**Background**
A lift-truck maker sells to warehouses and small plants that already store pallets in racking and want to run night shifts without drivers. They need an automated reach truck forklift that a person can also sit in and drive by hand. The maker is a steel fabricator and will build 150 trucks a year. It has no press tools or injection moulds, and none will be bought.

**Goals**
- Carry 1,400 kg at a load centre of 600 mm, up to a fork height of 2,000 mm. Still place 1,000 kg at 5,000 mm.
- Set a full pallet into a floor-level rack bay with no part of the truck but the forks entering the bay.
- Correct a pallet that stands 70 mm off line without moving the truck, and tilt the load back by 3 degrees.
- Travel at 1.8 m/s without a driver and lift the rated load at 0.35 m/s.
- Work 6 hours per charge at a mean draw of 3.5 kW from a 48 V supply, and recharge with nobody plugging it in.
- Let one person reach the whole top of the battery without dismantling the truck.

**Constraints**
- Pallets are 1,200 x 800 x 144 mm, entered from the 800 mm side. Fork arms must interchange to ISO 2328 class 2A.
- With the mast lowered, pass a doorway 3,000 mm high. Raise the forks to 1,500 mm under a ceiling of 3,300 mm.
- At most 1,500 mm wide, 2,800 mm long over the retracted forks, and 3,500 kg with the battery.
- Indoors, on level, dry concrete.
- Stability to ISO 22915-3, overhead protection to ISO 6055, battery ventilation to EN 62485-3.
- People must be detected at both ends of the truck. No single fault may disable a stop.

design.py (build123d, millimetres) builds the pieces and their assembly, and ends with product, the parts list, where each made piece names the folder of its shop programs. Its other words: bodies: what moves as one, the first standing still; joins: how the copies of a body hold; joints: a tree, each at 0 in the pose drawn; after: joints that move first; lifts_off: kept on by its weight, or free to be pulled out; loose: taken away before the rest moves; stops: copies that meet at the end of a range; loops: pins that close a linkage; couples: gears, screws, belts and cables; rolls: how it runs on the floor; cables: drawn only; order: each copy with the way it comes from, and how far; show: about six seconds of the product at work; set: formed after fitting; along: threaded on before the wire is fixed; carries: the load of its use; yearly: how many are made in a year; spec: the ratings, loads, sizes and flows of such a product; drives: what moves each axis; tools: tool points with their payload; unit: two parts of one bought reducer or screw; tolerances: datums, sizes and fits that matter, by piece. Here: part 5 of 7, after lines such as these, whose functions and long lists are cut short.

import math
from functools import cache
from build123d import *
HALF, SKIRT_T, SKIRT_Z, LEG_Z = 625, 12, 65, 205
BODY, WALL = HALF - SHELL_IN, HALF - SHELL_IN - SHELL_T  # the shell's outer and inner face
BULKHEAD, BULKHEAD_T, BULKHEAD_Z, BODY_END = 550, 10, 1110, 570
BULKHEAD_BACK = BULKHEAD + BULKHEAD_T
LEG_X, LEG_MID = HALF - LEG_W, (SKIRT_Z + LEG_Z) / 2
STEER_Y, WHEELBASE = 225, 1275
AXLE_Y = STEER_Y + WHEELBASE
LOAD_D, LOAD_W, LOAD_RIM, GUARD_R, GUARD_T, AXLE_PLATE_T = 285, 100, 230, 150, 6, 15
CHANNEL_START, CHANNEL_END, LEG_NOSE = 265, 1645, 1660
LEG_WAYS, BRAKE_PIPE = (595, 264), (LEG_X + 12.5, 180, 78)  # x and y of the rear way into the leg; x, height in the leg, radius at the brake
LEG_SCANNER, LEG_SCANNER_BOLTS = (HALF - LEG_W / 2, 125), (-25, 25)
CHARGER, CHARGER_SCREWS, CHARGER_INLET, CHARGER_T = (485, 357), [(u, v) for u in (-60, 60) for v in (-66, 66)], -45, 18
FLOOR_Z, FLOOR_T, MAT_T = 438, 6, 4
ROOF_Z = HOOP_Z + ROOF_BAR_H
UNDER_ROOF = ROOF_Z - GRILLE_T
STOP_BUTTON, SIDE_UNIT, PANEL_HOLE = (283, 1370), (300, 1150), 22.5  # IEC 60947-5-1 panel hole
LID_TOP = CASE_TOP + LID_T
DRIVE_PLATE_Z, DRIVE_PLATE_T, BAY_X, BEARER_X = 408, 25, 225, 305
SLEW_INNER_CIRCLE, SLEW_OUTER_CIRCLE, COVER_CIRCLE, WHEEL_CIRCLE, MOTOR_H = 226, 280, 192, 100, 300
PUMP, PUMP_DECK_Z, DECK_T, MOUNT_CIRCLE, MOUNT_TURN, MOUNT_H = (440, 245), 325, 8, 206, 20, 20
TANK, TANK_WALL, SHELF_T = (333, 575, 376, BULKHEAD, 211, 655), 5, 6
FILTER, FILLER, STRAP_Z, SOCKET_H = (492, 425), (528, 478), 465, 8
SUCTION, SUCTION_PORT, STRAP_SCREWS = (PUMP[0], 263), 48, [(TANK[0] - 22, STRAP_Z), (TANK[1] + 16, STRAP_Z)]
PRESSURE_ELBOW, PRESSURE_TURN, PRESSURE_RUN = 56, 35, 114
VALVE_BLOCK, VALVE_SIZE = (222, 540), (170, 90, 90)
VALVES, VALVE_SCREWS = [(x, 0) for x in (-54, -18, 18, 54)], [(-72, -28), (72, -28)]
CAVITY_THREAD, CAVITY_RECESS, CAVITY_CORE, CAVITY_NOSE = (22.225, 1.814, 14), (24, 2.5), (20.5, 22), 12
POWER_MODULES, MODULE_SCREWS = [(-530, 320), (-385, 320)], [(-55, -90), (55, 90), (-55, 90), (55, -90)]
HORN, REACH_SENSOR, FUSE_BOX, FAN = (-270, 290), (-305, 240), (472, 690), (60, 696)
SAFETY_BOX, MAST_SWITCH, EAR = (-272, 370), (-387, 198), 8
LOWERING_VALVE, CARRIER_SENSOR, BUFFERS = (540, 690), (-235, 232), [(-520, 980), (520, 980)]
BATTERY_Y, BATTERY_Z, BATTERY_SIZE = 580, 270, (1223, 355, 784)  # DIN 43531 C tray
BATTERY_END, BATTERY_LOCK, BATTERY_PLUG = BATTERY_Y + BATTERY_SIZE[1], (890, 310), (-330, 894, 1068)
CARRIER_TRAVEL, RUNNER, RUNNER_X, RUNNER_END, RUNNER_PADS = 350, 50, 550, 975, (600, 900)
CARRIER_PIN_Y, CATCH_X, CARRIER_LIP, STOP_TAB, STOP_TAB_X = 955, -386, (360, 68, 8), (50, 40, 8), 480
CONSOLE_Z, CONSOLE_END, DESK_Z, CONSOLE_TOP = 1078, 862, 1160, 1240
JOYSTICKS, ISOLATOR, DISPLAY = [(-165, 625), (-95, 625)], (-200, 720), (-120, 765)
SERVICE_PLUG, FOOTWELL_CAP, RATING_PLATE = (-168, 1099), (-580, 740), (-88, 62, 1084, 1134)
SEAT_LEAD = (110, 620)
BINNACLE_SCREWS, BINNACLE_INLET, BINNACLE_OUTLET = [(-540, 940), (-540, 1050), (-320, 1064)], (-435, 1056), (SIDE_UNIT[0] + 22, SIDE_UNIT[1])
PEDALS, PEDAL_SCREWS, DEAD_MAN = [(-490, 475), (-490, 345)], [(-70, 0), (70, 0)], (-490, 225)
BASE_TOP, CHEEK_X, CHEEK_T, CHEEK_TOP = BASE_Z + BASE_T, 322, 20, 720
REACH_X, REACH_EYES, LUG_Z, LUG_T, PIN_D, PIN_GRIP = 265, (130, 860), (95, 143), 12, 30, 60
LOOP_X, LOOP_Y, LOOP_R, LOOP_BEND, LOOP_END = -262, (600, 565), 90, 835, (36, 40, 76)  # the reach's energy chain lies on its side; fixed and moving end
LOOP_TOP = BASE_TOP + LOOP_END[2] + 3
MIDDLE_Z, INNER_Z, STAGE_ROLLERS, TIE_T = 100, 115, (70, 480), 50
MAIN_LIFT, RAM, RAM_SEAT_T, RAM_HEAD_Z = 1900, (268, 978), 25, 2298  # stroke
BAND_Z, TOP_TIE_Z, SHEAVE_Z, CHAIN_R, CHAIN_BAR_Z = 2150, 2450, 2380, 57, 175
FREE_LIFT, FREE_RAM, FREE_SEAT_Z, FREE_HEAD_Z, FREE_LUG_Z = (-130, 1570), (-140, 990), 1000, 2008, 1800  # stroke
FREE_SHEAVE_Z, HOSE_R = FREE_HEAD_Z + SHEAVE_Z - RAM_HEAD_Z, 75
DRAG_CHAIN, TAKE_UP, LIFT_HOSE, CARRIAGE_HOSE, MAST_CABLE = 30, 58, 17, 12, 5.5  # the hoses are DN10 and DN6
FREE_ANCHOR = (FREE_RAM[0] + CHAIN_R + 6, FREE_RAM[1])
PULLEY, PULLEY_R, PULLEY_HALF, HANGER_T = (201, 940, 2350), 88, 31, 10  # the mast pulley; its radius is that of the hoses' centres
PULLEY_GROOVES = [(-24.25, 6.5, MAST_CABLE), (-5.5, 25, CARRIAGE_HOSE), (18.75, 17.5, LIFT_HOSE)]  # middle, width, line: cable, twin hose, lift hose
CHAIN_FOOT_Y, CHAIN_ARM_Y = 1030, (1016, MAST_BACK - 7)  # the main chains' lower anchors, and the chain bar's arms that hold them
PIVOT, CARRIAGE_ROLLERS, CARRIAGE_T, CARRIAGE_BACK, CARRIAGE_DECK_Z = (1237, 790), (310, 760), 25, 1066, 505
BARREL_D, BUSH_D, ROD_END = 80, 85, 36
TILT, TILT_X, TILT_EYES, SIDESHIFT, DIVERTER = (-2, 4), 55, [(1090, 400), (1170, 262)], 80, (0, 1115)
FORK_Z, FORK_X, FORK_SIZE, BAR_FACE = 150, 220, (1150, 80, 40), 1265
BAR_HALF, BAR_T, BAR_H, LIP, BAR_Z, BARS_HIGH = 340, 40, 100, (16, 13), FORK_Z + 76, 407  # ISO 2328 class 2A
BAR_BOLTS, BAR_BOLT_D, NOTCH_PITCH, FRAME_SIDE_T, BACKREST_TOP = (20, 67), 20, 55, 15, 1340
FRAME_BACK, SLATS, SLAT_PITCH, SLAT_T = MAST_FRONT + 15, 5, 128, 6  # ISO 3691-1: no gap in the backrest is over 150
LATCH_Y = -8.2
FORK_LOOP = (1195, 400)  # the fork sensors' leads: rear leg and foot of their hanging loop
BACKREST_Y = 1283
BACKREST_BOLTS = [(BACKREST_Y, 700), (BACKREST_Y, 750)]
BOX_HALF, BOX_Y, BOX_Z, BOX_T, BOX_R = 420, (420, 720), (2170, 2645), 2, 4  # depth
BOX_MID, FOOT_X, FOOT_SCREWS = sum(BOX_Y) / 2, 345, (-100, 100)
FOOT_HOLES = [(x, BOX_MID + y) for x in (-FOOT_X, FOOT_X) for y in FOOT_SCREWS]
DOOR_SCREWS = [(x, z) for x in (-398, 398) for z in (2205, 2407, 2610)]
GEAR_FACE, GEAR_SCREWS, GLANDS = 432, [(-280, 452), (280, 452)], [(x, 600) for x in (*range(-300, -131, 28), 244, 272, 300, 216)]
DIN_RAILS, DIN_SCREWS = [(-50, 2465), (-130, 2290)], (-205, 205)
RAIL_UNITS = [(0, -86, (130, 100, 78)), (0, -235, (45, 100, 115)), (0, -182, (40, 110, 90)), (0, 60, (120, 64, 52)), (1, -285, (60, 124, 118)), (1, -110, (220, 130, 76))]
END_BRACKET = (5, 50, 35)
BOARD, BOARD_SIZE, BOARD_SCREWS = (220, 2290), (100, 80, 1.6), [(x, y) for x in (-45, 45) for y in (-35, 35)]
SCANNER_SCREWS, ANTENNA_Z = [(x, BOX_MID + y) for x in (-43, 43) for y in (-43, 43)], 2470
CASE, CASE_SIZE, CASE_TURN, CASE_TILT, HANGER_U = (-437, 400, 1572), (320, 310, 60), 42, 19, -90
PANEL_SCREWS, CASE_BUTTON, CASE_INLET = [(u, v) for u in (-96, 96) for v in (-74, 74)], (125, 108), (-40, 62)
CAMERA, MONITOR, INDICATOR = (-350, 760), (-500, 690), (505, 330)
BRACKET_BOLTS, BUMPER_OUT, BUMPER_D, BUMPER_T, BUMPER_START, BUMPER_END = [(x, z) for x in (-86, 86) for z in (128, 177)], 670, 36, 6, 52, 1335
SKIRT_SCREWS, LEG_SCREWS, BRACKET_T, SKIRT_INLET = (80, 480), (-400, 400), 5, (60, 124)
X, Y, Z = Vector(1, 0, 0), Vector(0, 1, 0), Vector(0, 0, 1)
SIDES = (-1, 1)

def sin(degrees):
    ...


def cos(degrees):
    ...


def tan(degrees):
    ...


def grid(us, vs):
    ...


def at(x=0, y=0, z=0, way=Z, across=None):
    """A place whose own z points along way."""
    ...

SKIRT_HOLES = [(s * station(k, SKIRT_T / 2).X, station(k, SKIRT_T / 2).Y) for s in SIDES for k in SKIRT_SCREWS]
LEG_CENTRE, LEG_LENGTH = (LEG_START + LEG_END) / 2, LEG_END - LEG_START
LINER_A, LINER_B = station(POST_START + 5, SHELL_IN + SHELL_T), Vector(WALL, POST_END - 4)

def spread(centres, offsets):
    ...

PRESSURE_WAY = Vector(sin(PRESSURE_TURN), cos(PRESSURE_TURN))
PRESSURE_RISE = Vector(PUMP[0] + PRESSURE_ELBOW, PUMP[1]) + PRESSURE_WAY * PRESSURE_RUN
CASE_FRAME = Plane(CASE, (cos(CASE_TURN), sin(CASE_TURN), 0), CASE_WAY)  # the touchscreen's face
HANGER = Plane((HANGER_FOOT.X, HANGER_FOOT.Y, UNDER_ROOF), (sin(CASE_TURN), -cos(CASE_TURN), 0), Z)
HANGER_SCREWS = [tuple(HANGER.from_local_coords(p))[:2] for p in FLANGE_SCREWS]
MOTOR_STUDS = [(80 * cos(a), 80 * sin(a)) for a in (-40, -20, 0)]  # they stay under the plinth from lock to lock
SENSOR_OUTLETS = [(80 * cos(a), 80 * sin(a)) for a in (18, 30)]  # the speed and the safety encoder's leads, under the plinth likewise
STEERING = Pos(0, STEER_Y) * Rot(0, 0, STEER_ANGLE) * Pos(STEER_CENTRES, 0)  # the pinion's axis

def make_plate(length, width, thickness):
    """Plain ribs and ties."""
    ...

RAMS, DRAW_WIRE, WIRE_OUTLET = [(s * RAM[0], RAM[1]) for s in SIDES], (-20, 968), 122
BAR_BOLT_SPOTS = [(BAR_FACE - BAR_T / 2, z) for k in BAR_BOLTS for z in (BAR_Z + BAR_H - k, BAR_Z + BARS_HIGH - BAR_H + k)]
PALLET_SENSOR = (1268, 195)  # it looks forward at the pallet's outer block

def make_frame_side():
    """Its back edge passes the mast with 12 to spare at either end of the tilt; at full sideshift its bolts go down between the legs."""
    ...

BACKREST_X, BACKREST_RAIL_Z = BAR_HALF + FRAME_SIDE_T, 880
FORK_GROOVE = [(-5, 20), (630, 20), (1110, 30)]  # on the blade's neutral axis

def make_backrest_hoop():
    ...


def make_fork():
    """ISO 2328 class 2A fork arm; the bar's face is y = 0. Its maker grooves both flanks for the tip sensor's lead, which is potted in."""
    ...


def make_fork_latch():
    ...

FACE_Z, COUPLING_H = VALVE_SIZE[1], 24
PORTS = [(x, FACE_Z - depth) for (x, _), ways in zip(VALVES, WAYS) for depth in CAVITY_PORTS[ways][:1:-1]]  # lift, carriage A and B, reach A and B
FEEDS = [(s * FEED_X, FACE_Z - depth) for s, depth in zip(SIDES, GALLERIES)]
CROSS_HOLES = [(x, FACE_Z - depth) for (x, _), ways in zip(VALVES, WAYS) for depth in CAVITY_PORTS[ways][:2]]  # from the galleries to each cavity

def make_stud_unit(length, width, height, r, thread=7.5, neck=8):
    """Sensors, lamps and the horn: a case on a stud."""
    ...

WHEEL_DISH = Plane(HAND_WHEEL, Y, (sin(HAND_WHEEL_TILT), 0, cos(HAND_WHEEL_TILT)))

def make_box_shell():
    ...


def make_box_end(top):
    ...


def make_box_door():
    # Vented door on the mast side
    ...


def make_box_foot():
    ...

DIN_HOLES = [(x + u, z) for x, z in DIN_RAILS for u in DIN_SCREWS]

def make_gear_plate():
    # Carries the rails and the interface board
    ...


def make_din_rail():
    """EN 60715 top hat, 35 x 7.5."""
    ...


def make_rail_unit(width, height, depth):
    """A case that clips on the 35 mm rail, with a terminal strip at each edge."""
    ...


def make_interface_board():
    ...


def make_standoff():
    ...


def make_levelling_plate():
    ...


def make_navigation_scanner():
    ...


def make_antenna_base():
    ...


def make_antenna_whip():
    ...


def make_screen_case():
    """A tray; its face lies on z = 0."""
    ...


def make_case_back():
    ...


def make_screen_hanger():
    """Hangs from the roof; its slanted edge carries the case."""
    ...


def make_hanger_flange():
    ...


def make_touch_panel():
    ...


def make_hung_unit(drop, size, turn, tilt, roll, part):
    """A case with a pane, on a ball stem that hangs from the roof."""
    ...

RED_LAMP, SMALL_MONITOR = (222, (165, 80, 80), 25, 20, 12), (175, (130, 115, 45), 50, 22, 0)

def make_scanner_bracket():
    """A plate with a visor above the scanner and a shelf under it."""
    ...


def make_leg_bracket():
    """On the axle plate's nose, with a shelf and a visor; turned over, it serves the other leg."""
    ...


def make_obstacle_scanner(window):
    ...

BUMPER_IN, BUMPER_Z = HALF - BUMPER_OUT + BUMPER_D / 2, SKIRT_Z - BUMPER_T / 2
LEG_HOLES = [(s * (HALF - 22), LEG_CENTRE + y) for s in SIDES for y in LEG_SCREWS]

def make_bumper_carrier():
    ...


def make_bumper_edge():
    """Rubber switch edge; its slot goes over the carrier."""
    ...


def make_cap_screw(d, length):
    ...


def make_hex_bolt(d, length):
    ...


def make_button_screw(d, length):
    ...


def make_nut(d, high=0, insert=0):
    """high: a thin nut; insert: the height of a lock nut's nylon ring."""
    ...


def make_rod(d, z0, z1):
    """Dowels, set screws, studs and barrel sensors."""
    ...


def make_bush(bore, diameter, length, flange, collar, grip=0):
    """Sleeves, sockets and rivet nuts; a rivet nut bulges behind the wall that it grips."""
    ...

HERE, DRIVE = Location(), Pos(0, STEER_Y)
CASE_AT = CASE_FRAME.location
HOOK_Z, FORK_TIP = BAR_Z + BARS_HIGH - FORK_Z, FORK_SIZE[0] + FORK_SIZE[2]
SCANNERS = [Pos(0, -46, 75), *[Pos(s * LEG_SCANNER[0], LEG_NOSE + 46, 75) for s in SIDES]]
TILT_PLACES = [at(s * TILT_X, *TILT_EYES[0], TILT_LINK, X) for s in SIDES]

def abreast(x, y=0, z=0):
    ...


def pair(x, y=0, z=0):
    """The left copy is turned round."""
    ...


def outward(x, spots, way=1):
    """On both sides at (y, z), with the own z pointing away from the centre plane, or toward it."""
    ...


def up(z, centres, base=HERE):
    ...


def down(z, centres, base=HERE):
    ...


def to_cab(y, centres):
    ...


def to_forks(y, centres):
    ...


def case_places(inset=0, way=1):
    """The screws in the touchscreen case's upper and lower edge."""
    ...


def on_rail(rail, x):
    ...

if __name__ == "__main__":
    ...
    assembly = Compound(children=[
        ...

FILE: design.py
        *[place * make_frame_side() for place in abreast(BAR_HALF + FRAME_SIDE_T / 2)],  # Frame side
        *[place * make_hex_bolt(BAR_BOLT_D, 40) for place in outward(BACKREST_X, BAR_BOLT_SPOTS)],  # Fork bar bolt, thread lock
        *[place * make_fork() for place in abreast(FORK_X, BAR_FACE, FORK_Z)],  # Fork
        *[place * make_fork_latch() for place in abreast(FORK_X, BAR_FACE + LATCH_Y, FORK_Z + HOOK_Z + 32)],  # Fork latch
        *[place * make_rod(8, -28, -1) for place in [p * Rot(-90, 0, 0) for p in abreast(FORK_X, BAR_FACE + FORK_TIP, FORK_Z + FORK_SIZE[2] - 7)]],  # Fork tip sensor
        *[place * make_stud_unit(26, 50, 20, 4) for place in outward(BAR_HALF, [PALLET_SENSOR], -1)],  # Pallet sensor
        HERE * make_backrest_hoop(),  # Backrest hoop-1
        Pos(0, BACKREST_Y - 20, BACKREST_RAIL_Z) * make_plate(2 * BACKREST_X, 40, 10),  # Backrest rail-1
        *[place * make_plate(BACKREST_TOP - BACKREST_RAIL_Z - 20, 40, SLAT_T) for place in [at((k - SLATS // 2) * SLAT_PITCH - SLAT_T / 2, BACKREST_Y + 20, (BACKREST_TOP + BACKREST_RAIL_Z) / 2, X, Z) for k in range(SLATS)]],  # Backrest slat
        *[place * make_hex_bolt(10, 25) for place in outward(BACKREST_X + 10, BACKREST_BOLTS)],  # Backrest bolt
        HERE * make_box_shell(),  # Roof box shell-1
        Pos(0, 0, BOX_Z[0]) * make_box_end(False),  # Roof box floor-1
        Pos(0, 0, BOX_Z[1] - BOX_T) * make_box_end(True),  # Roof box top-1
        *[place * make_box_foot() for place in pair(FOOT_X, BOX_MID, ROOF_Z)],  # Roof box foot
        *[place * make_cap_screw(8, 25) for place in down(UNDER_ROOF, FOOT_HOLES)],  # Box foot screw
        *[place * make_nut(8, insert=2.4) for place in up(ROOF_Z + 4, FOOT_HOLES)],  # Box foot nut
        HERE * make_box_door(),  # Roof box door-1
        *[place * make_button_screw(4, 8) for place in to_forks(BOX_Y[1] + BOX_T, DOOR_SCREWS)],  # Door screw, thread lock
        *[place * make_bush(4, 5.4, 0.9, 7.9, 2) for place in to_cab(BOX_Y[1] - BOX_T, DOOR_SCREWS) + to_cab(GEAR_FACE - BOX_T, DIN_HOLES) + case_places(5, -1)],  # Clinch nut M4
        *[place * make_bush(5, 6.4, 0.9, 8.7, 2) for place in up(BOX_Z[0] + 2 * BOX_T, GEAR_SCREWS) + down(BOX_Z[1] - 2 * BOX_T, GEAR_SCREWS)],  # Clinch nut M5
        HERE * make_gear_plate(),  # Gear plate-1
        *[place * make_button_screw(5, 8) for place in down(BOX_Z[0], GEAR_SCREWS) + up(BOX_Z[1], GEAR_SCREWS)],  # Gear plate screw, thread lock
        *[place * make_din_rail() for place in to_forks(GEAR_FACE, DIN_RAILS)],  # DIN rail
        *[place * make_button_screw(4, 6) for place in to_forks(GEAR_FACE + 1, DIN_HOLES)],  # Rail screw, thread lock
        on_rail(*RAIL_UNITS[0][:2]) * make_rail_unit(*RAIL_UNITS[0][2]),  # PLC-1
        on_rail(*RAIL_UNITS[1][:2]) * make_rail_unit(*RAIL_UNITS[1][2]),  # Safety relay-1
        on_rail(*RAIL_UNITS[2][:2]) * make_rail_unit(*RAIL_UNITS[2][2]),  # Radio-1
        on_rail(*RAIL_UNITS[3][:2]) * make_rail_unit(*RAIL_UNITS[3][2]),  # Terminal block-1
        on_rail(*RAIL_UNITS[4][:2]) * make_rail_unit(*RAIL_UNITS[4][2]),  # Converter-1
        on_rail(*RAIL_UNITS[5][:2]) * make_rail_unit(*RAIL_UNITS[5][2]),  # Computer-1
        *[place * make_rail_unit(*END_BRACKET) for place in [on_rail(rail, x + s * (size[0] + END_BRACKET[0]) / 2) for rail, x, size in RAIL_UNITS for s in SIDES]],  # End bracket
        *[place * make_interface_board() for place in to_forks(GEAR_FACE + 6, [BOARD])],  # Interface board
        *[place * make_standoff() for place in to_forks(GEAR_FACE - BOX_T, spread([BOARD], BOARD_SCREWS))],  # Board standoff
        *[place * make_cap_screw(3, 6) for place in to_forks(GEAR_FACE + 6 + BOARD_SIZE[2], spread([BOARD], BOARD_SCREWS))],  # Board screw
        Pos(0, 0, BOX_Z[1]) * make_levelling_plate(),  # Levelling plate-1
        Pos(0, BOX_MID, BOX_Z[1] - BOX_T) * make_navigation_scanner(),  # Navigation scanner-1
        *[place * make_button_screw(5, 16) for place in up(BOX_Z[1] + 5, SCANNER_SCREWS)],  # Scanner screw
        *[place * make_antenna_base() for place in outward(BOX_HALF, [(BOX_MID, ANTENNA_Z)])],  # Antenna base
        *[place * make_antenna_whip() for place in [at(s * (BOX_HALF + 29.98), BOX_MID, ANTENNA_Z, (s * sin(a), 0, -cos(a)), Y) for s, a in zip(SIDES, (55, 0))]],  # Antenna whip
        *[place * make_nut(6) for place in outward(BOX_HALF - BOX_T, [(BOX_MID, ANTENNA_Z)], -1)],  # Antenna nut
        CASE_AT * make_screen_case(),  # Screen case-1
        CASE_AT * make_case_back(),  # Screen case back-1
        *[place * make_bush(24, 30, 5, 36, 2, 3) for place in down(-CASE_SIZE[2], [CASE_INLET], CASE_AT)],  # Case grommet
        HANGER.location * make_screen_hanger(),  # Screen hanger-1
        HANGER.location * make_hanger_flange(),  # Hanger flange-1
        *[place * make_cap_screw(8, 16) for place in down(UNDER_ROOF - 6, HANGER_SCREWS)],  # Hanger screw, thread lock
        CASE_AT * make_touch_panel(),  # Touch panel-1
        *[place * make_button_screw(4, 8) for place in up(0, PANEL_SCREWS, CASE_AT)],  # Panel screw
        *[place * make_button_screw(4, 8) for place in case_places()],  # Case screw, thread lock
        Pos(*CAMERA, UNDER_ROOF) * make_hung_unit(*RED_LAMP, "stem"),  # Warning lamp stem-1
        Pos(*CAMERA, UNDER_ROOF) * make_hung_unit(*RED_LAMP, "case"),  # Warning lamp case-1
        Pos(*CAMERA, UNDER_ROOF) * make_hung_unit(*RED_LAMP, "pane"),  # Warning lamp pane-1
        Pos(*MONITOR, UNDER_ROOF) * make_hung_unit(*SMALL_MONITOR, "stem"),  # Monitor stem-1
        Pos(*MONITOR, UNDER_ROOF) * make_hung_unit(*SMALL_MONITOR, "case"),  # Monitor case-1
        Pos(*MONITOR, UNDER_ROOF) * make_hung_unit(*SMALL_MONITOR, "pane"),  # Monitor pane-1
        *[place * make_stud_unit(40, 40, 90, 19) for place in down(UNDER_ROOF, [INDICATOR])],  # Indicator lamp

        HERE * make_scanner_bracket(),  # Scanner bracket-1
        *[place * make_bush(7, 15, BRACKET_T + SKIRT_T + 2, 20, 2, BRACKET_T + SKIRT_T) for place in to_cab(-BRACKET_T, [SKIRT_INLET])],  # Skirt grommet
        *[place * make_button_screw(8, 16) for place in to_cab(-BRACKET_T, BRACKET_BOLTS)],  # Bracket bolt, thread lock
        *[place * make_obstacle_scanner(False) for place in SCANNERS],  # Obstacle scanner
        *[place * make_obstacle_scanner(True) for place in SCANNERS],  # Obstacle scanner collar
        *[place * make_button_screw(4, 12) for place in [p for base in SCANNERS for p in down(-BRACKET_T, grid((-22, 22), [0]), base)]],  # Obstacle scanner screw, thread lock
        *[place * make_leg_bracket() for place in [Pos(s * LEG_SCANNER[0], LEG_NOSE, LEG_SCANNER[1]) * Rot(0, 90 - 90 * s, 0) for s in SIDES]],  # Leg scanner bracket
        *[place * make_cap_screw(6, 16) for place in to_forks(LEG_NOSE + BRACKET_T, [(s * (LEG_X + AXLE_PLATE_T / 2), LEG_SCANNER[1] + v) for s in SIDES for v in LEG_SCANNER_BOLTS])],  # Leg bracket screw, thread lock
        *[place * make_bumper_carrier() for place in [Pos(0, 0, BUMPER_Z) * Rot(0, a, 0) for a in (180, 0)]],  # Bumper carrier
        *[place * make_button_screw(6, 16) for place in down(SKIRT_Z - BUMPER_T, SKIRT_HOLES + LEG_HOLES)],  # Bumper screw
        *[place * make_bumper_edge() for place in [Pos(0, 0, BUMPER_Z) * Rot(0, a, 0) for a in (180, 0)]],  # Bumper edge
    ])


# ---------------------------------------------------------------- the product
S235, S355, DC01, C45, ALLOY = "mild steel S235", "structural steel S355", "steel DC01", "steel C45", "alloy steel 42CrMo4"
CASE_STEEL, IRON, ABS = "case-hardening steel 16MnCr5", "cast iron", "ABS"
RED, GREY, BLACK, KIT, TRIM = "#d23a22 paint", "#34363b paint", "#202124 paint", "#27282a paint", "#2b2d31 plastic"
STEEL, ZINC = "steel", "zinc steel"
COARSE = {4: 0.7, 5: 0.8, 6: 1, 8: 1.25, 10: 1.5, 12: 1.75, 14: 2, 16: 2, 20: 2.5}


def male(d, z0, z1, pitch=None):
    return {"male": True, "d": d, "pitch": pitch or COARSE[d], "from": [0, 0, z0], "to": [0, 0, z1]}


def tapped(d, centres, z0, z1, pitch=None):
    return [{"male": False, "d": d, "pitch": pitch or COARSE[d], "from": [x, y, z0], "to": [x, y, z1]} for x, y in centres]


def copies(piece, first, last):
    return [f"{piece}-{k}" for k in range(first, last + 1)]


def joint(name, kind, parent, child, point, axis, limits=None):
    return {"name": name, "type": kind, "on": parent, "moves": child, "at": list(point), "axis": list(axis), **({"range": list(limits)} if limits else {})}


def put(names, way, travel):
    return {"put": names, "from": list(way), "travel": travel}


def put_by(names, *moves):
    return {"put": names, "path": [list(m) for m in moves]}


def lead(d, *way, finish="black rubber", bend=3.3):
    """A cable round corner points (x, y, z), or (x, y, z, radius); a body's name among them holds for the points after it."""
    body, points, radii = "chassis", [], []
    for item in way:
        if isinstance(item, str):
            body = item
        else:
            x, y, z, radius, *_ = *item, bend * d
            points.append((body, Vector(x, y, z)))
            radii.append(radius)
    ways = [(b - a).normalized() for (_, a), (_, b) in zip(points, points[1:])]
    through = [(*points[0], ways[0])]
    for (body, corner), radius, a, b in zip(points[1:], radii[1:], ways, ways[1:]):
        back = radius * tan(a.get_angle(b) / 2)
        through += [(body, corner - a * back, a), (body, corner + b * back, b)]
    through.append((*points[-1], ways[-1]))
    through = [p for p, after in zip(through, [*through[1:], None]) if not after or (after[1] - p[1]).length > 1]
    return {"d": d, "finish": finish, "through": [[body, [round(v, 2) for v in p], [round(v, 4) for v in way]] for body, p, way in through]}


def hose(d, *way):
    return lead(d, *way, bend=HOSE_BENDS[d > CARRIAGE_HOSE] / d + 0.5)


def over(body, centre, radius, across):
    """The two corners that take a strand half round a sheave."""
    return [body, *[(*(Vector(centre) + across * s * radius + Z * radius), radius) for s in SIDES]]


def in_post(along, off=6):
    """A place in the left post's hollow, so far along its liner and so far off it."""
    way = (LINER_B - LINER_A).normalized()
    spot = LINER_A + way * along - Z.cross(way) * off
    return Vector(-spot.X, spot.Y)


def mast_run(across):
    """Up behind the mast, past the band's lug, over the middle stage's pulley, and down to the inner stage."""
    x, y, z = PULLEY[0] + across, *PULLEY[1:]
    return [(x, 966, 1850), (x, y - PULLEY_R, 2120), *over("middle stage", (x, y, z), PULLEY_R, Y), "inner stage", (x, y + PULLEY_R, 420)]


def reach_loop(z):
    """Along the energy chain, in the lane at height z."""
    ends, bow_y = [y + LOOP_END[1] / 2 for y in LOOP_Y], LOOP_BEND + LOOP_R
    return [(LOOP_X, ends[0], z), "reach frame", (LOOP_X, bow_y, z, LOOP_R), (LOOP_X + 2 * LOOP_R, bow_y, z, LOOP_R), (LOOP_X + 2 * LOOP_R, ends[1], z)]


def lane(k, x=PULLEY[0], turn=LOOP_R):
    """Through the energy chain, then round on the reach base and forward at x."""
    z, y = LANES[k], LOOP_Y[1] - LOOP_END[1] / 2 - turn
    return [*reach_loop(z)[1:-1], (LOOP_X + 2 * LOOP_R, y, z, turn), (x, y, z, turn), (x, 760, z)]


def to_carriage(k, across, beside):
    """From the reach loop over the mast pulley and the crosshead's pulley to the diverter valve."""
    y, z = FREE_RAM[1] + beside, CARRIAGE_DECK_Z + 60
    low = 285 + 13 * k  # the turn at the inner stage's foot
    way = [*lane(k), (PULLEY[0] + across, 966, LANES[k]), *mast_run(across)[:-1], (PULLEY[0] + across, PULLEY[1] + PULLEY_R, low), (CARRIAGE_RISE, y - 22, low), (CARRIAGE_RISE, y - 22, 420), (2 * HOSE_R, y, 700)]
    return [*way, *over("crosshead", (HOSE_R, y, FREE_SHEAVE_Z), HOSE_R, -X), "carriage", (0, y, z + 120), (2 * beside, y, z), (2 * beside, DIVERTER[1] - 28, z)]


def tilt_port(s, along):
    return (TILT_PLACES[s > 0] * Pos(0, 27.5 * math.copysign(1, TILT_PLACES[0].y_axis.direction.Y), along)).position


def to_leg_scanner(s):
    """Through the leg tube and over the wheel guard."""
    x, y, rim = s * LEG_WAYS[0], 2 * LEG_CENTRE - LEG_WAYS[1], GUARD_R + GUARD_T + 3.5
    crest = (s * 612, AXLE_Y + rim / cos(42) * cos(98), LOAD_D / 2 + rim / cos(42) * sin(98), rim)
    way = [(x, LEG_WAYS[1] - 3.5, 245), (x, LEG_WAYS[1] - 3.5, 150), (x, y, 150), (x, y, 224), (s * 604, 1357, 220), crest]
    return [*way, (s * 612, 1690, 207), (s * 612, LEG_NOSE + 46, 130), (s * (LEG_SCANNER[0] + 32), LEG_NOSE + 46, 86)]


def to_brake(s):
    """Through the leg tube and the axle plate's slot to the wheel cylinder."""
    x, z, r = BRAKE_PIPE
    way = [(s * LEG_WAYS[0], LEG_WAYS[1] + 3.5, 240), (s * LEG_WAYS[0], LEG_WAYS[1] + 3.5, z), (s * x, 420, z), (s * x, AXLE_Y - 123, z)]
    return [*way, (s * x, AXLE_Y - 83, LOAD_D / 2 + r), (s * x, AXLE_Y, LOAD_D / 2 + r)]


def port(k):
    return VALVE_BLOCK[0] + PORTS[k][0], BULKHEAD - PORTS[k][1], VALVE_BLOCK[1] - VALVE_SIZE[2] / 2 - COUPLING_H


def feed(k, z=VALVE_BLOCK[1] + VALVE_SIZE[2] / 2 + COUPLING_H):
    return VALVE_BLOCK[0] + FEEDS[k][0], BULKHEAD - FEEDS[k][1], z


def from_port(k):
    """Down past the bay wall, across the bay above the moving lanes, and into the energy chain."""
    (x, y, z), low = port(k), LANES[k]
    turn = (x - 35, y, low + 90) if k == 0 else (x, LOOP_IN, low + 125)
    return [(x, y, z), (x, y, z - 25), turn, (-80, LOOP_IN, low + 90), (LOOP_X, LOOP_IN, low)]


def from_box(u, v, out=20):
    """Straight out of the safety box's face."""
    x, z = SAFETY_BOX[0] + u, SAFETY_BOX[1] + v
    return [(x, BULKHEAD - 40, z), (x, BULKHEAD - 40 - out, z)]


def over_wall(y, z):
    """From the safety box's top, over the bay wall, and down under the battery leads."""
    x, top = SAFETY_BOX[0] + 10, DRIVE_PLATE_Z + 10
    return [(x, y, SAFETY_BOX[1] + 33), (x + 22, y, top), (20 - BAY_X, y, top), (60 - BAY_X, y, z)]


def to_motor(k, x, y, z):
    """Up beside the truck controller and over the plinth's room to the brake, or under the phase leads to the top of the traction motor."""
    high = 785 if z > MOTOR_TOP else 770
    return [(-58 + 8 * k, 440, 690), (-58 + 8 * k, 440, high), "drive unit", (x, STEER_Y + y, high), (x, STEER_Y + y, z)]


def to_fork_frame(x, y, out):
    """From the diverter valve in a loop that hangs between the tilt arms and takes up tilt and sideshift, then outward under the upper fork bar."""
    (back, low), top, under = FORK_LOOP, DIVERTER_Z + 45, BAR_Z + BARS_HIGH - BAR_H - 3
    loop = [(x, v, low, (y - back) / 2) for v in (back, y)]
    return ["carriage", (x, DIVERTER[1] + 28, top), (x, back, top), "tilt frame", *loop, "fork frame", (x, y, under), (out, y, under)]


def from_computer(gland):
    x, y = GLANDS[gland]
    return [(x, 508, 2290), (x, y, 2290), (x, y, BOX_Z[0] - 70)]


def in_box(gland, x, z, y=470):
    """From a gland to a terminal's lower edge."""
    return [(*GLANDS[gland], BOX_Z[0] - 70), (*GLANDS[gland], 2375), (x, y + 60, 2375), (x, y, 2375), (x, y, z)]


def in_case(*points):
    return [CASE_FRAME.from_local_coords(p) for p in points]


def patch(k, x, z, y=460):
    """From the terminal block to another unit on the gear plate."""
    return lead(5, (10 + 9 * k, 450, 2433), (10 + 9 * k, 450, 2390 - 2 * k), (x, y, 2390 - 2 * k), (x, y, z), finish="grey plastic")


def from_socket(s):
    """Down to the height that passes under the console's rim."""
    return [(BATTERY_PLUG[0] + 100, PLUG_Y + 12 * s, PLUG_Z), (-150, PLUG_Y + 12 * s, UNDER_RIM)]


PLUG_Y, PLUG_Z, PLUS, PHASE = BATTERY_PLUG[1], BATTERY_PLUG[2] + 20, "red rubber", "orange rubber"
GAP, STUDS, PLUGS, PHASE_RISE = (BULKHEAD_BACK + BATTERY_Y) / 2, BULKHEAD - 83, BULKHEAD - 55, TANK[0] - 14
HARNESS = in_post(112, 10)
CHAIN, PIPE = {"finish": "blackened steel"}, {"finish": "copper"}
PUMP_TOP = PUMP_DECK_Z + DECK_T + MOUNT_H + 305
UNDER_RIM, LANES, LOOP_IN = CONSOLE_Z - 11, (104, 120, 133, 143, 150), 490  # lift hose, the carriage's two hoses, mast cable, height sensor's lead
HOSE_BENDS, CARRIAGE_RISE, LIFT_X, MOTOR_TOP = (46, 76), 106, PULLEY[0] + PULLEY_GROOVES[2][0], LID_TOP + MOTOR_H  # DN6 and DN10 hoses are laid to these inside radii
DIVERTER_Z, GROOVE_X, PALLET_LEAD_X, TO_FUSES = CARRIAGE_DECK_Z + 25, FORK_X + FORK_SIZE[1] / 2 - 2.5, BAR_HALF - 10, (FUSE_BOX[0] - 35, BULKHEAD - 18)
PEDAL_LEADS = [
    [(-470, 486, 428), (*PEDALS[0], FLOOR_Z + FLOOR_T)],
    [(-400, PEDALS[1][1], 400), (PEDALS[1][0] + 19, PEDALS[1][1], 400)],
    [(-400, 300, 400), (*DEAD_MAN, 400), (*DEAD_MAN, FLOOR_Z + FLOOR_T)],
]
# Supply
#   48 V, 320 A: battery > plug > emergency isolator > 315 A fuse > two contactors in series > both power modules
#     The modules share that limit by CAN: lifting takes 240 A and travel 150 A, so travel slows while a load rises
#   48 V, behind the contactors: fuse box > 50 A to the steering controller, 5 A to the truck controller's valve and brake outputs
#   48 V, 15 A, between fuse and contactors: fuse box > key switch > truck controller and, by the roof harness, converter
#   48 V, 100 A: charging plate > its own fuse and contactor > the battery's side of the main contactors, which stay open on the dock
#   24 V, 10 A: converter > terminal block > PLC, safety relay, radio, computer, interface board, scanners, lamps, sensors
#   13 V, 3 A: truck controller > display, joysticks, hand wheel, pedals, seat switch.  5 V, 0.2 A: regulator on the interface board
# Loads
#   traction motor, 450 A peak phase current: power module 1, three 50 mm2 leads; its speed encoder and thermistor: truck controller, motor lead
#   brake, 0.9 A: truck controller > both brake relays of the safety box in series > brake lead
#   pump motor, 450 A peak phase current: power module 2, three 50 mm2 leads; its thermistor: truck controller
#   steering motor, 50 A peak, and its encoder: steering controller, steering lead
#   three valves and the diverter valve, 0.4 A each, bay fan and horn: truck controller, own leads and mast cable
#   reach, tilt, sideshift, pallet and fork tip sensors: truck controller, mast cable and sensor leads; CAN to the PLC by the roof harness
#   load pressure sensor: safety relay, and truck controller, which stops lift and reach at 110% of the load allowed at that height and reach
#   dead-man pedal, seat switch and carrier sensor: truck controller; by hand, nothing moves unless the driver sits, and nothing travels with the carrier out
#   key switch, side sensor and the safety relay's state: terminal block, and from there the interface board's inputs
#   warning lamp and indicator: interface board; touch panel, monitor and navigation scanner: computer
# Stop circuit: two channels throughout, wired from the safety relay by the safety harness to the safety box, and through no controller
#   in: stop buttons, bumper edges, three obstacle scanners and the reset button (roof harness, leg leads); by the safety box, the isolator's
#     auxiliary contact, the traction motor's safety encoder, both channels of the height sensor, the mast-in switch and the carrier lock sensor;
#     straight into the safety harness, both channels of the load pressure sensor
#   out: each channel drops one main contactor, one brake relay and one safe-torque-off input of each power module; both feed the charging contactor
#     The brake relays open the coil's own circuit, so the brake is on within 0.05 s whatever the DC link holds; all mirror contacts are read before each start
#   a stop button, a bumper or the isolator needs the reset button; a scanner's field clears by itself
#   speed: driverless, only the drive wheel brakes, so the relay trips over 2 m/s, and over 0.3 m/s unless the mast is in and the forks are under 500
#   load: at 110% of the load allowed at that height, or when the pressure sensor's channels disagree, the relay takes the torque off the pump; lowering and travel stay
#   carrier lock: unless the pin is in the leg, the relay runs the pump only with the key at manual, the truck at rest and the forks under 200;
#     the truck controller then allows only a creeping reach, and only with no load pressure
#   charging: the pads are dead until the truck stands at the dock with both main contactors open
#   the truck controller gets copies of height, mast-in and carrier lock from the safety box, and can open contactors and brake circuit but not close them
# Hoses are thermoplastic lift-truck hose, SAE 100R18, 207 bar. It bends to 75 (DN10) and 45 (DN6) inside; the mast pulley gives 79.5 and the energy chain 81.5
# Lugs, small plugs, tees, hose ends and the clips along each run aren't drawn
# The battery leads and the motor leads have slack for the carrier's way and from lock to lock; their corners are drawn as fast
CABLES = [
    # lift chains LH1244, drawn as round cables
    *[lead(18, "reach frame", (x, y - CHAIN_R, BAND_Z + TIE_T + TAKE_UP + 50), *over("middle stage", (x, y, SHEAVE_Z), CHAIN_R, Y), "inner stage", (x, CHAIN_FOOT_Y, CHAIN_BAR_Z + TIE_T + 50), **CHAIN) for x, y in RAMS],
    lead(18, "inner stage", (FREE_RAM[0] - CHAIN_R, FREE_RAM[1], FREE_LUG_Z - 40), *over("crosshead", (*FREE_RAM, FREE_SHEAVE_Z), CHAIN_R, X), "carriage", (*FREE_ANCHOR, CARRIAGE_DECK_Z + TAKE_UP + 50), **CHAIN),
    # battery, plug and DC links, 70 mm2; the plus lead lies in a loop on the cells, which pays out as the carrier is drawn
    lead(16, "battery carrier", (-544, 842, 1007), (-405, 800, 1008), (-405, 690, 1008), (-515, 690, 1025), (-515, 840, 1025), "chassis", (-515, PLUG_Y - 12, PLUG_Z), (BATTERY_PLUG[0] - 100, PLUG_Y - 12, PLUG_Z), finish=PLUS, bend=3),
    lead(16, "battery carrier", (-544, 672, 1007), (-572, 830, 1012), "chassis", (-572, PLUG_Y + 12, PLUG_Z), (BATTERY_PLUG[0] - 100, PLUG_Y + 12, PLUG_Z)),
    lead(16, *from_socket(-1), (-80, PLUG_Y - 12, UNDER_RIM), (-80, ISOLATOR[1] + 20, UNDER_RIM), (ISOLATOR[0], ISOLATOR[1] + 20, DESK_Z - 75), finish=PLUS),
    lead(16, (ISOLATOR[0], ISOLATOR[1] - 20, DESK_Z - 75), (-150, ISOLATOR[1] - 20, UNDER_RIM), (0, ISOLATOR[1] - 20, UNDER_RIM), (0, GAP, 1120), (0, GAP, 960), (-79, GAP, 800), (-79, GAP, 410), (-79, STUDS - 6, 410), (-79, STUDS - 6, 310), finish=PLUS),
    lead(16, *from_socket(1), (-40, PLUG_Y + 12, UNDER_RIM), (-40, 820, UNDER_RIM), (-40, 730, 1094), (-40, GAP, 1094), (-40, GAP, 960), (-120, GAP, 800), (-120, GAP, 412), (-120, STUDS - 8, 421), (-407, STUDS, 421), (-407, STUDS, 365)),
    lead(16, (-407, STUDS, 365), (-407, STUDS, 421), (-552, STUDS, 421), (-552, STUDS, 365)),
    *[lead(16, (-115, STUDS - 6, 310), (-115, 450, 421), (x - 44, 450, 421), (x - 44, STUDS, 365), finish=PLUS) for x, _ in POWER_MODULES],
    # charging plate to the battery's side of the contactors, 25 mm2
    lead(10, (-WALL, CHARGER[0] + CHARGER_INLET + 6, CHARGER[1]), (-575, 446, 392), (-310, 456, 385), (-245, 456, 335), (-190, 456, 335), (-135, 436, 325), (-79, 436, 325), (-79, STUDS - 2, 310), finish=PLUS),
    lead(10, (-WALL, CHARGER[0] + CHARGER_INLET - 6, CHARGER[1]), (-552, 430, 360), (-552, STUDS, 365)),
    # fuse box: control supply from before the contactors, steering and valve supplies from behind them; all return to the pump module's minus
    *[lead(d, (x, STUDS - 2, 310), (-20 + k, 475, 390), (-20 + k, 530, 470), (-20 + k, 518, z), (110, 518, z), (150, TO_FUSES[1], z), (*TO_FUSES, z), finish=PLUS) for d, x, k, z in ((5, -79, 4, 690), (7, -115, -4, 699))],
    *[lead(d, (*TO_FUSES, z), (150, TO_FUSES[1], z), (110, 518, z), (x + 30, 518, z), (x, PLUGS, z - 15), (x, PLUGS, 608), finish=PLUS) for d, x, z in ((5, -85, 708), (4, -75, 680), (7, 30, 672))],
    *[lead(d, (-407, STUDS, 365), (-380, 480, 416), (-150, 484, 416), (x, 486, 470), (x, PLUGS, 580)) for d, x in ((5, -65), (7, 60))],
    # motors
    *[lead(13, (-508 + 22 * k, STUDS, 365), (-508 + 22 * k, 452, 300 + 15 * k), (27 * k, 452, 300 + 15 * k), (27 * k, 452, 795 + 15 * k), "drive unit", (x, STEER_Y + y, 795 + 15 * k), (x, STEER_Y + y, LID_TOP + MOTOR_H + 10), finish=PHASE) for k, (x, y) in zip((-1, 0, 1), MOTOR_STUDS[::-1])],
    *[lead(13, (-363 + 22 * k, STUDS, 365), (-363 + 22 * k, 452, 252 + 15 * k), (PHASE_RISE, 452, 252 + 15 * k), (PHASE_RISE, 438 + 14 * k, 460), (PHASE_RISE, 438 + 14 * k, 770), (385, PUMP[1] + 25 * k, 770), (385, PUMP[1] + 25 * k, PUMP_TOP + 10), finish=PHASE) for k in (-1, 0, 1)],
    lead(10, (50, PLUGS - 7, 594), (50, 445, 594), (70, 445, 760), STEERING.position + Z * 760, STEERING.position + Z * 709),
    lead(7, (-85, PLUGS - 7, 594), (-85, 440, 594), *to_motor(0, *SENSOR_OUTLETS[0], MOTOR_TOP)),
    lead(4, (-70, PLUGS - 7, 600), (-70, 460, 600), (-45, 460, 745), (350, 400, 745), (PUMP[0] - 40, PUMP[1] + 55, 745), (PUMP[0] - 40, PUMP[1] + 55, PUMP_TOP)),
    # control harness
    lead(6, (-57, PLUGS, 594), (17, PLUGS, 594)),
    lead(4, (-62, PLUGS, 608), (-62, PLUGS, 640), (FAN[0] - 52, 505, 672), (FAN[0] - 38, 525, 672)),
    lead(4, (*DISPLAY, 1140), (*DISPLAY, SERVICE_PLUG[1]), (SERVICE_PLUG[0], 600, SERVICE_PLUG[1]), (SERVICE_PLUG[0], BULKHEAD_BACK - 3, SERVICE_PLUG[1])),
    *[lead(6, (-105 + 8 * k, PLUGS, 580), (-105 + 8 * k, PLUGS - 10, 380), (-170, 500 - 8 * k, 330), (-225, 490 - 8 * k, 330), (-300, 475, 235), (x, 478, 235), (x, 478, 260)) for k, (x, _) in enumerate(POWER_MODULES)],
    *[lead(5, (-62, PLUGS - 7, 600), (-62, 468, 600), (100, 468, 620), (140, 428, 620), (VALVE_BLOCK[0] + x, 428, 620), (VALVE_BLOCK[0] + x, 428, 570)) for x, _ in VALVES[1:]],
    # load pressure sensor, to the truck controller and into the safety harness
    *[lead(4, *end, (160, 500, 660), (*port(0)[:2], 660), (*port(0)[:2], VALVE_BLOCK[1] + VALVE_SIZE[2] / 2 + 50)) for end in ([(-68, PLUGS, 608), (-68, PLUGS, 660)], [(116, 459.2, 316.8), (118, 500, 400), (118, 500, 660)])],
    lead(5, (-113, PLUGS, 594), (-135, PLUGS, 594), (-135, PLUGS, 385), (-200, 521, 365), (-200, 521, HORN[1]), (HORN[0] + 31, 521, HORN[1])),
    *[lead(5, (-113, PLUGS, 588), (-135, PLUGS - 6, 588), (-135, PLUGS - 6, 428), (-340, PLUGS - 6, 428), *end) for end in PEDAL_LEADS],
    lead(12, (-95, PLUGS, 580), (-95, PLUGS - 12, 520), (-138, PLUGS - 12, 428), (-138, GAP, 428), (-138, GAP, 1090), (-138, 700, 1090), (*DISPLAY, 1090), (*DISPLAY, 1140)),
    *[lead(5, (*DISPLAY, 1140), (*DISPLAY, 1105), (x, y, 1105), (x, y, 1130)) for x, y in JOYSTICKS],
    *[lead(5, (*DISPLAY, 1140), (*DISPLAY, 1100), (-260, 790, 1100), (-435, 640, 1075), (BINNACLE_INLET[0], 590, 1062), (BINNACLE_INLET[0], 490, BINNACLE_INLET[1]), *end) for end in ([WHEEL_DISH.from_local_coords((0, 0, z)) for z in (-90, -37)], [(-560, 322, 1150), (-BODY, 322, 1150)])],
    # the seat switch's lead: up to the console's gland, down behind the bulkhead, to the truck controller
    lead(7, (-60, 420, 859), (-110, 425, 859, 42), (-185, 490, 990, 60), (-105, 525, 1115, 42), (15, 530, 1232, 42), (75, 570, 1272), (*SEAT_LEAD, 1274), (*SEAT_LEAD, 1135), (25, 590, 1135), (25, GAP, 1060), (25, GAP, 448), (-66, GAP, 448), (-66, PLUGS, 448), (-63, PLUGS, 580), finish="grey plastic"),
    # stop circuit: the safety harness runs apart from the others, up the right post
    lead(10, *over_wall(516, 364), (60, 516, 364), (130, 445, 305), (290, 445, 305), (290, 395, 345), (330, 362, 345), (595, 362, 345), Vector(-HARNESS.X, HARNESS.Y, 345), Vector(-HARNESS.X, HARNESS.Y, 2040), (395, 260, 2040), (395, 385, 2040), (395, 385, 2125), (GLANDS[10][0], 400, 2125), *in_box(10, -243, 2415, 490), bend=3),
    # truck controller, contactor coils, safe torque off, charging contactor, brake, safety encoder
    lead(9, *over_wall(526, 392), (-99, 526, 392), (-99, 526, 440), (-88, PLUGS, 490), (-88, PLUGS, 580)),
    lead(6, *from_box(10, -18), (-235, 490, 335), (-190, 490, 335), (-165, PLUGS, 372), (-90, PLUGS, 372), (-90, PLUGS, 345)),
    *[lead(5, *from_box(-33, v, 32), (x + 70, 478, 300 - v), (x + 10, 470, 300 - v), (x + 10, 478, 285)) for (x, _), v in zip(POWER_MODULES, (-6, -14))],
    lead(4, *from_box(-33, 26, 72), (-590, 438, 400), (-585, CHARGER[0] + CHARGER_INLET, CHARGER[1] + 9), (-WALL, CHARGER[0] + CHARGER_INLET, CHARGER[1] + 9)),
    *[lead(6, *over_wall(528 + 6 * k, 380), (-58 + 8 * k, 528 + 6 * k, 380), (-58 + 8 * k, 452, 380), *to_motor(k, *end)) for k, end in ((1, (35, 0, MOTOR_TOP + 56)), (2, (*SENSOR_OUTLETS[1], MOTOR_TOP)))],
    # isolator's auxiliary contact, mast-in switch, carrier lock sensor, height sensor
    lead(4, *over_wall(545, 398), (-136, 545, 398), (-136, GAP, 398), (-166, GAP, 440), (-166, GAP, 1075), (ISOLATOR[0], 640, 1090), (ISOLATOR[0], ISOLATOR[1] - 40, DESK_Z - 40), bend=3),
    lead(4, *from_box(20, -27), (-230, 505, 300), (-195, 505, 300), (-195, 505, 222), (-195, 590, 222), (-260, 590, 212), (MAST_SWITCH[0] + 21, 588, 212)),
    lead(4, *from_box(-20, -27, 75), (-460, 400, 300), (-LEG_WAYS[0] + 4.5, LEG_WAYS[1], 260), (-LEG_WAYS[0] + 4.5, LEG_WAYS[1], 110), (-RUNNER_X, 400, 110), (-RUNNER_X, CARRIER_PIN_Y - 9, 110)),
    lead(4, *from_box(LOOP_X - SAFETY_BOX[0], -27), (LOOP_X, LOOP_IN, LANES[4]), *lane(4, DRAW_WIRE[0], 25), (DRAW_WIRE[0], DRAW_WIRE[1] - 68, LANES[4])),
    # roof harness and obstacle scanner, up the left post
    lead(10, (-75, PLUGS, 580), (-75, PLUGS - 10, 370), (-180, 440, 335), (-330, 440, 335), (-400, 280, 335), HARNESS + Z * 335, HARNESS + Z * 2040, (-420, 260, 2040), (-420, 385, 2040), (-420, 385, 2110), (GLANDS[1][0], 400, 2110), *in_box(1, 100, 2433, 450)),
    lead(7, (31, -46, 80), (SKIRT_INLET[0], -62, 80), (SKIRT_INLET[0], -52, SKIRT_INLET[1]), (SKIRT_INLET[0], 42, SKIRT_INLET[1]), (-150, 30, 115), (-260, 55, 120), (-310, 65, 230), (-420, 115, 230), in_post(24) + Z * 260, in_post(24) + Z * 2040, (-400, 200, 2040), (-400, 360, 2040), (-400, 360, 2100), (GLANDS[2][0], 380, 2100), *in_box(2, -235, 2415, 480)),
    *[lead(4, (s * BUMPER_START, BUMPER_IN - 8, BUMPER_Z + 16), (s * BUMPER_START, BUMPER_IN - 8, 100), (s * 31, -46, 88)) for s in SIDES],
    # leg scanners; their leads join the obstacle scanner's at the post's foot
    lead(5, in_post(24) + Z * 290, (-560, 230, 275), *to_leg_scanner(-1)),
    lead(5, in_post(24) + Z * 290, (-440, 230, 290), (-440, 440, 290), (-380, 440, 238), (240, 440, 238), (310, 330, 228), (545, 325, 228), *to_leg_scanner(1)),
    # touchscreen, lamps, stop buttons and side sensor
    *[lead(9, *from_computer(3 + k), (GLANDS[3 + k][0], 410, 2100), (-440, 410, 2100), (-440, 410, 2020), (-545 + 25 * k, 440, 1985 - 25 * k), (-585 + 20 * k, 440, 1900 - 10 * k), (-570 + 15 * k, 440, 1790), *in_case(*[(CASE_INLET[0] - 5 + 10 * k, CASE_INLET[1], z) for z in (-115, -36)])) for k in (0, 1)],
    lead(4, *in_case((104, 40, -22), (CASE_BUTTON[0], 40, -22), (CASE_BUTTON[0], CASE_BUTTON[1] - 11, -22))),
    *[lead(5, *start, (-290, 545, 2090), (-290, 545, 1985), (x - 10, y - 50, 1985), (x - 3, y - 20, 1990)) for start, (x, y) in ((from_computer(5), MONITOR), (in_box(6, BOARD[0] + 22, 2330, 445)[::-1], CAMERA))],
    lead(6, *in_box(7, BOARD[0] + 32, 2330, 445)[::-1], (GLANDS[7][0], 400, 2110), (430, 380, 2150), (458, 330, 2100), (458, 330, 2030), (INDICATOR[0] - 20, INDICATOR[1], 2030)),
    *[lead(5, *in_box(k, -235 + 8 * s, 2415, 500)[::-1], (s * 300, 410, 2090), (s * 420, 300, 2090), (s * 420, 300, 2020), (s * 570, 262, 1980), (s * 570, 262, 1400), (s * 565, *STOP_BUTTON), (s * (BODY - 30), *STOP_BUTTON)) for s, k in zip(SIDES, (0, 9))],
    lead(5, *in_box(8, 112, 2433, 450)[::-1], (GLANDS[8][0], 400, 2096), (430, 310, 2096), (430, 310, 2014), (580, 256, 1970), (580, 256, 1220), (575, 322, 1150), (BODY, 322, 1150)),
    # in the roof box
    *[patch(k, *end) for k, end in enumerate(((-235, 2415), (-185, 2410), (-90, 2415), (-285, 2352), (-110, 2355), (BOARD[0] - 30, 2330, 445), (BOARD[0] - 2, 2330, 445)))],
    lead(6, (-30, 508, 2290), (-30, 545, 2290), (0, BOX_MID, 2400), (0, BOX_MID, BOX_Z[1] - BOX_T - 80), finish="#3f86d0 plastic"),
    *[lead(3, (-185 + 8 * s, 490, 2520), (-185 + 8 * s, 490, 2545), (s * 330, 500, 2545), (s * 370, BOX_MID, ANTENNA_Z), (s * (BOX_HALF - 9), BOX_MID, ANTENNA_Z)) for s in SIDES],
    # brake pipes
    lead(5, (*PEDALS[1], 334), (*PEDALS[1], 290), *to_brake(-1), **PIPE),
    lead(5, (*PEDALS[1], 334), (*PEDALS[1], 290), (-450, 438, 230), (240, 438, 230), (310, 337, 220), (560, 333, 222), *to_brake(1), **PIPE),
    # hoses: pressure, return, reach, lift
    hose(16, PRESSURE_RISE - PRESSURE_WAY * (PRESSURE_RUN - 14) + Z * SUCTION[1], PRESSURE_RISE + Z * SUCTION[1], PRESSURE_RISE + Z * 695, (290, 385, 695), feed(0, 695), feed(0)),
    hose(16, feed(1), feed(1, 693), (420, 470, 693), (FILTER[0] - 30, FILTER[1] + 18, 693)),
    # the lowering valve is teed into the lift line and the return
    *[lead(7, start, (290, y - 10, 615), (315, y, 661), (505, y, 659), (LOWERING_VALVE[0] - 12, y, LOWERING_VALVE[1] - 18)) for start, y in (((213, 516, 595), 542), ((266, 486, 603), 532))],
    hose(11, port(3), (*port(3)[:2], 440), (REACH_X, 490, 330), (REACH_X, 490, 180), (REACH_X, 590, 180), (REACH_X, 660, 222), (REACH_X, 760, 222), (REACH_X, 760, 165)),
    hose(11, port(4), (*port(4)[:2], 440), (245, 330, 222), (REACH_X, 205, 222), (REACH_X, 205, 165)),
    hose(LIFT_HOSE, *from_port(0), *lane(0), (PULLEY[0], 890, LANES[0]), (RAM[0] - 17, RAM[1] - 22, 135)),
    hose(12, "reach frame", (RAM[0] - 25, 968, 118), (140, 968, 118), (60, 938, 118), (-60, 938, 118), (-140, 968, 118), (25 - RAM[0], 968, 118)),
    hose(LIFT_HOSE, "reach frame", (RAM[0] - 34, 966, 140), (LIFT_X, 966, 260), *mast_run(PULLEY_GROOVES[2][0]), (LIFT_X, FREE_RAM[1] - 3, 245), (*FREE_RAM, 245), (*FREE_RAM, FREE_SEAT_Z - 20)),
    # the energy chain across the reach stroke, drawn as its two side bands
    *[lead(8, *reach_loop(z), finish="black plastic") for z in (LOOP_TOP - LOOP_END[2] + 2, LOOP_TOP - 4)],
    # drag chain round the carriage's leads, drawn as a round cable
    lead(DRAG_CHAIN, "inner stage", (2 * HOSE_R, FREE_RAM[1], 720), *over("crosshead", (HOSE_R, FREE_RAM[1], FREE_SHEAVE_Z), HOSE_R, -X), "carriage", (0, FREE_RAM[1], CARRIAGE_DECK_Z + 195)),
    # the carriage's hoses and the mast cable
    *[hose(CARRIAGE_HOSE, *from_port(k), *to_carriage(k, PULLEY_GROOVES[1][0] + across, beside)) for k, across, beside in ((1, 6, 8.6), (2, -6, -3.6))],
    lead(MAST_CABLE, (-75, PLUGS, 580), (-75, 478, 510), (-97, 476, 390), (-190, 474, 385), (-203, 474, 190), (LOOP_X, LOOP_IN + 20, LANES[3]), *to_carriage(3, PULLEY_GROOVES[0][0], -12.6)),
    *[lead(7, "carriage", (s * x, DIVERTER[1] + 28, DIVERTER_Z + 20), (s * x, y, DIVERTER_Z + 20), (s * (x + 28), y, z), body, tilt_port(s, along)) for s, body in zip(SIDES, ("left tilt barrel", "right tilt barrel")) for x, y, z, along in ((22, 1172, 420, 38), (32, 1180, 380, 95))],
    *[lead(7, "carriage", (s * 25, DIVERTER[1], DIVERTER_Z + 64), (s * 25, DIVERTER[1], 660), "tilt frame", (s * 70, PIVOT[0], 690), (s * 70, PIVOT[0], PIVOT[1] - BARREL_D / 2)) for s in SIDES],
    # sensor leads
    lead(4, (-100, PLUGS, 580), (-100, PLUGS - 4, 365), (-175, 510, 340), (-175, 510, 240), (-175, 595, 240), (REACH_SENSOR[0] + 30, 595, 240)),
    lead(4, (-105, PLUGS, 580), (-105, PLUGS - 4, 365), (-185, 510, 340), (-185, 510, 232), (-185, 572, 232), (CARRIER_SENSOR[0] + 13, 572, 232)),
    lead(1, "reach frame", (*DRAW_WIRE, BASE_TOP + RAM_SEAT_T + WIRE_OUTLET), "carriage", (*DRAW_WIRE, CARRIAGE_DECK_Z - 39), finish=STEEL),

    *[lead(4, *to_fork_frame(s * 6, 1240, s * GROOVE_X), (s * GROOVE_X, 1240, 380), (s * GROOVE_X, 1219, 350), (s * GROOVE_X, 1219, FORK_Z + FORK_GROOVE[0][1]), *[(s * GROOVE_X, BAR_FACE + y, FORK_Z + z, r) for (y, z), r in zip(FORK_GROOVE[1:], (500, 14))], (s * FORK_X, BAR_FACE + FORK_TIP - 28, FORK_Z + FORK_SIZE[2] - 7)) for s in SIDES],
    *[lead(4, *to_fork_frame(s * 12, 1245, s * PALLET_LEAD_X), (s * PALLET_LEAD_X, 1240, 390), (s * PALLET_LEAD_X, 1219, 350), (s * PALLET_LEAD_X, 1219, PALLET_SENSOR[1]), (s * PALLET_LEAD_X, PALLET_SENSOR[0] - 13, PALLET_SENSOR[1])) for s in SIDES],
]


# The pressure gallery, from its feed to the last cartridge
OIL_FLOW = {"of": "hydraulic oil", "bar": 145, "in": list(feed(0, VALVE_BLOCK[1] + 40)), "out": [VALVE_BLOCK[0] + VALVES[3][0], BULKHEAD - CROSS_HOLES[-1][1], VALVE_BLOCK[1] + 12], "bore": 3}
CARTRIDGE_THREAD = male(CAVITY_THREAD[0], -CAVITY_RECESS[1], 1.5 - CAVITY_THREAD[2], CAVITY_THREAD[1])
SLAT_RIBS = ["Short slat rib-1", "Middle slat rib-1", "Long slat rib-1"]
FREE_STROKE = [v / 2 for v in FREE_LIFT]
product = {
    "name": "Automated reach truck forklift",
    "yearly": 150,
    "pieces": {
        "Skirt": {"folder": "skirt", "material": S235, "finish": GREY},
        "Left shell": {"folder": "left_shell", "material": S235, "finish": RED},
        "Right shell": {"folder": "right_shell", "material": S235, "finish": RED},
        "Left post": {"folder": "left_post", "material": S355, "finish": GREY},
        "Right post": {"folder": "right_post", "material": S355, "finish": GREY},
        "Post liner": {"folder": "post_liner", "material": S355, "finish": GREY},
        "Wing stay": {"folder": "wing_stay", "material": S235, "finish": GREY},
        "Bulkhead": {"folder": "bulkhead", "material": S235, "finish": BLACK},
        "Sensor lead edge guard": {"bought": "rubber edge guard for 10 mm plate, cut to length", "finish": "black rubber", "material": "rubber EPDM", "grams": 20},
        "Battery lead edge guard": {"bought": "rubber edge guard for 10 mm plate, cut to length", "finish": "black rubber", "material": "rubber EPDM", "grams": 20},
        "Binnacle edge guard": {"bought": "rubber edge guard for 10 mm plate, cut to length", "finish": "black rubber", "material": "rubber EPDM", "grams": 20},
        "Console bearer": {"folder": "console_bearer", "material": S235, "finish": GREY},
        "Plug bracket": {"folder": "plug_bracket", "material": S235, "finish": GREY},
        "Leg tube": {"folder": "leg_tube", "material": S355, "finish": GREY},
        "Leg cap": {"folder": "leg_cap", "material": S235, "finish": GREY},
        "Leg grommet": {"bought": "rubber cable grommet for a 21 hole", "finish": "black rubber", "material": "rubber EPDM", "grams": 4},
        "Reach channel": {"folder": "reach_channel", "material": S355, "finish": GREY},
        "Axle plate": {"folder": "axle_plate", "material": S355, "finish": GREY},
        "Wheel guard": {"folder": "wheel_guard", "material": S235, "finish": GREY},
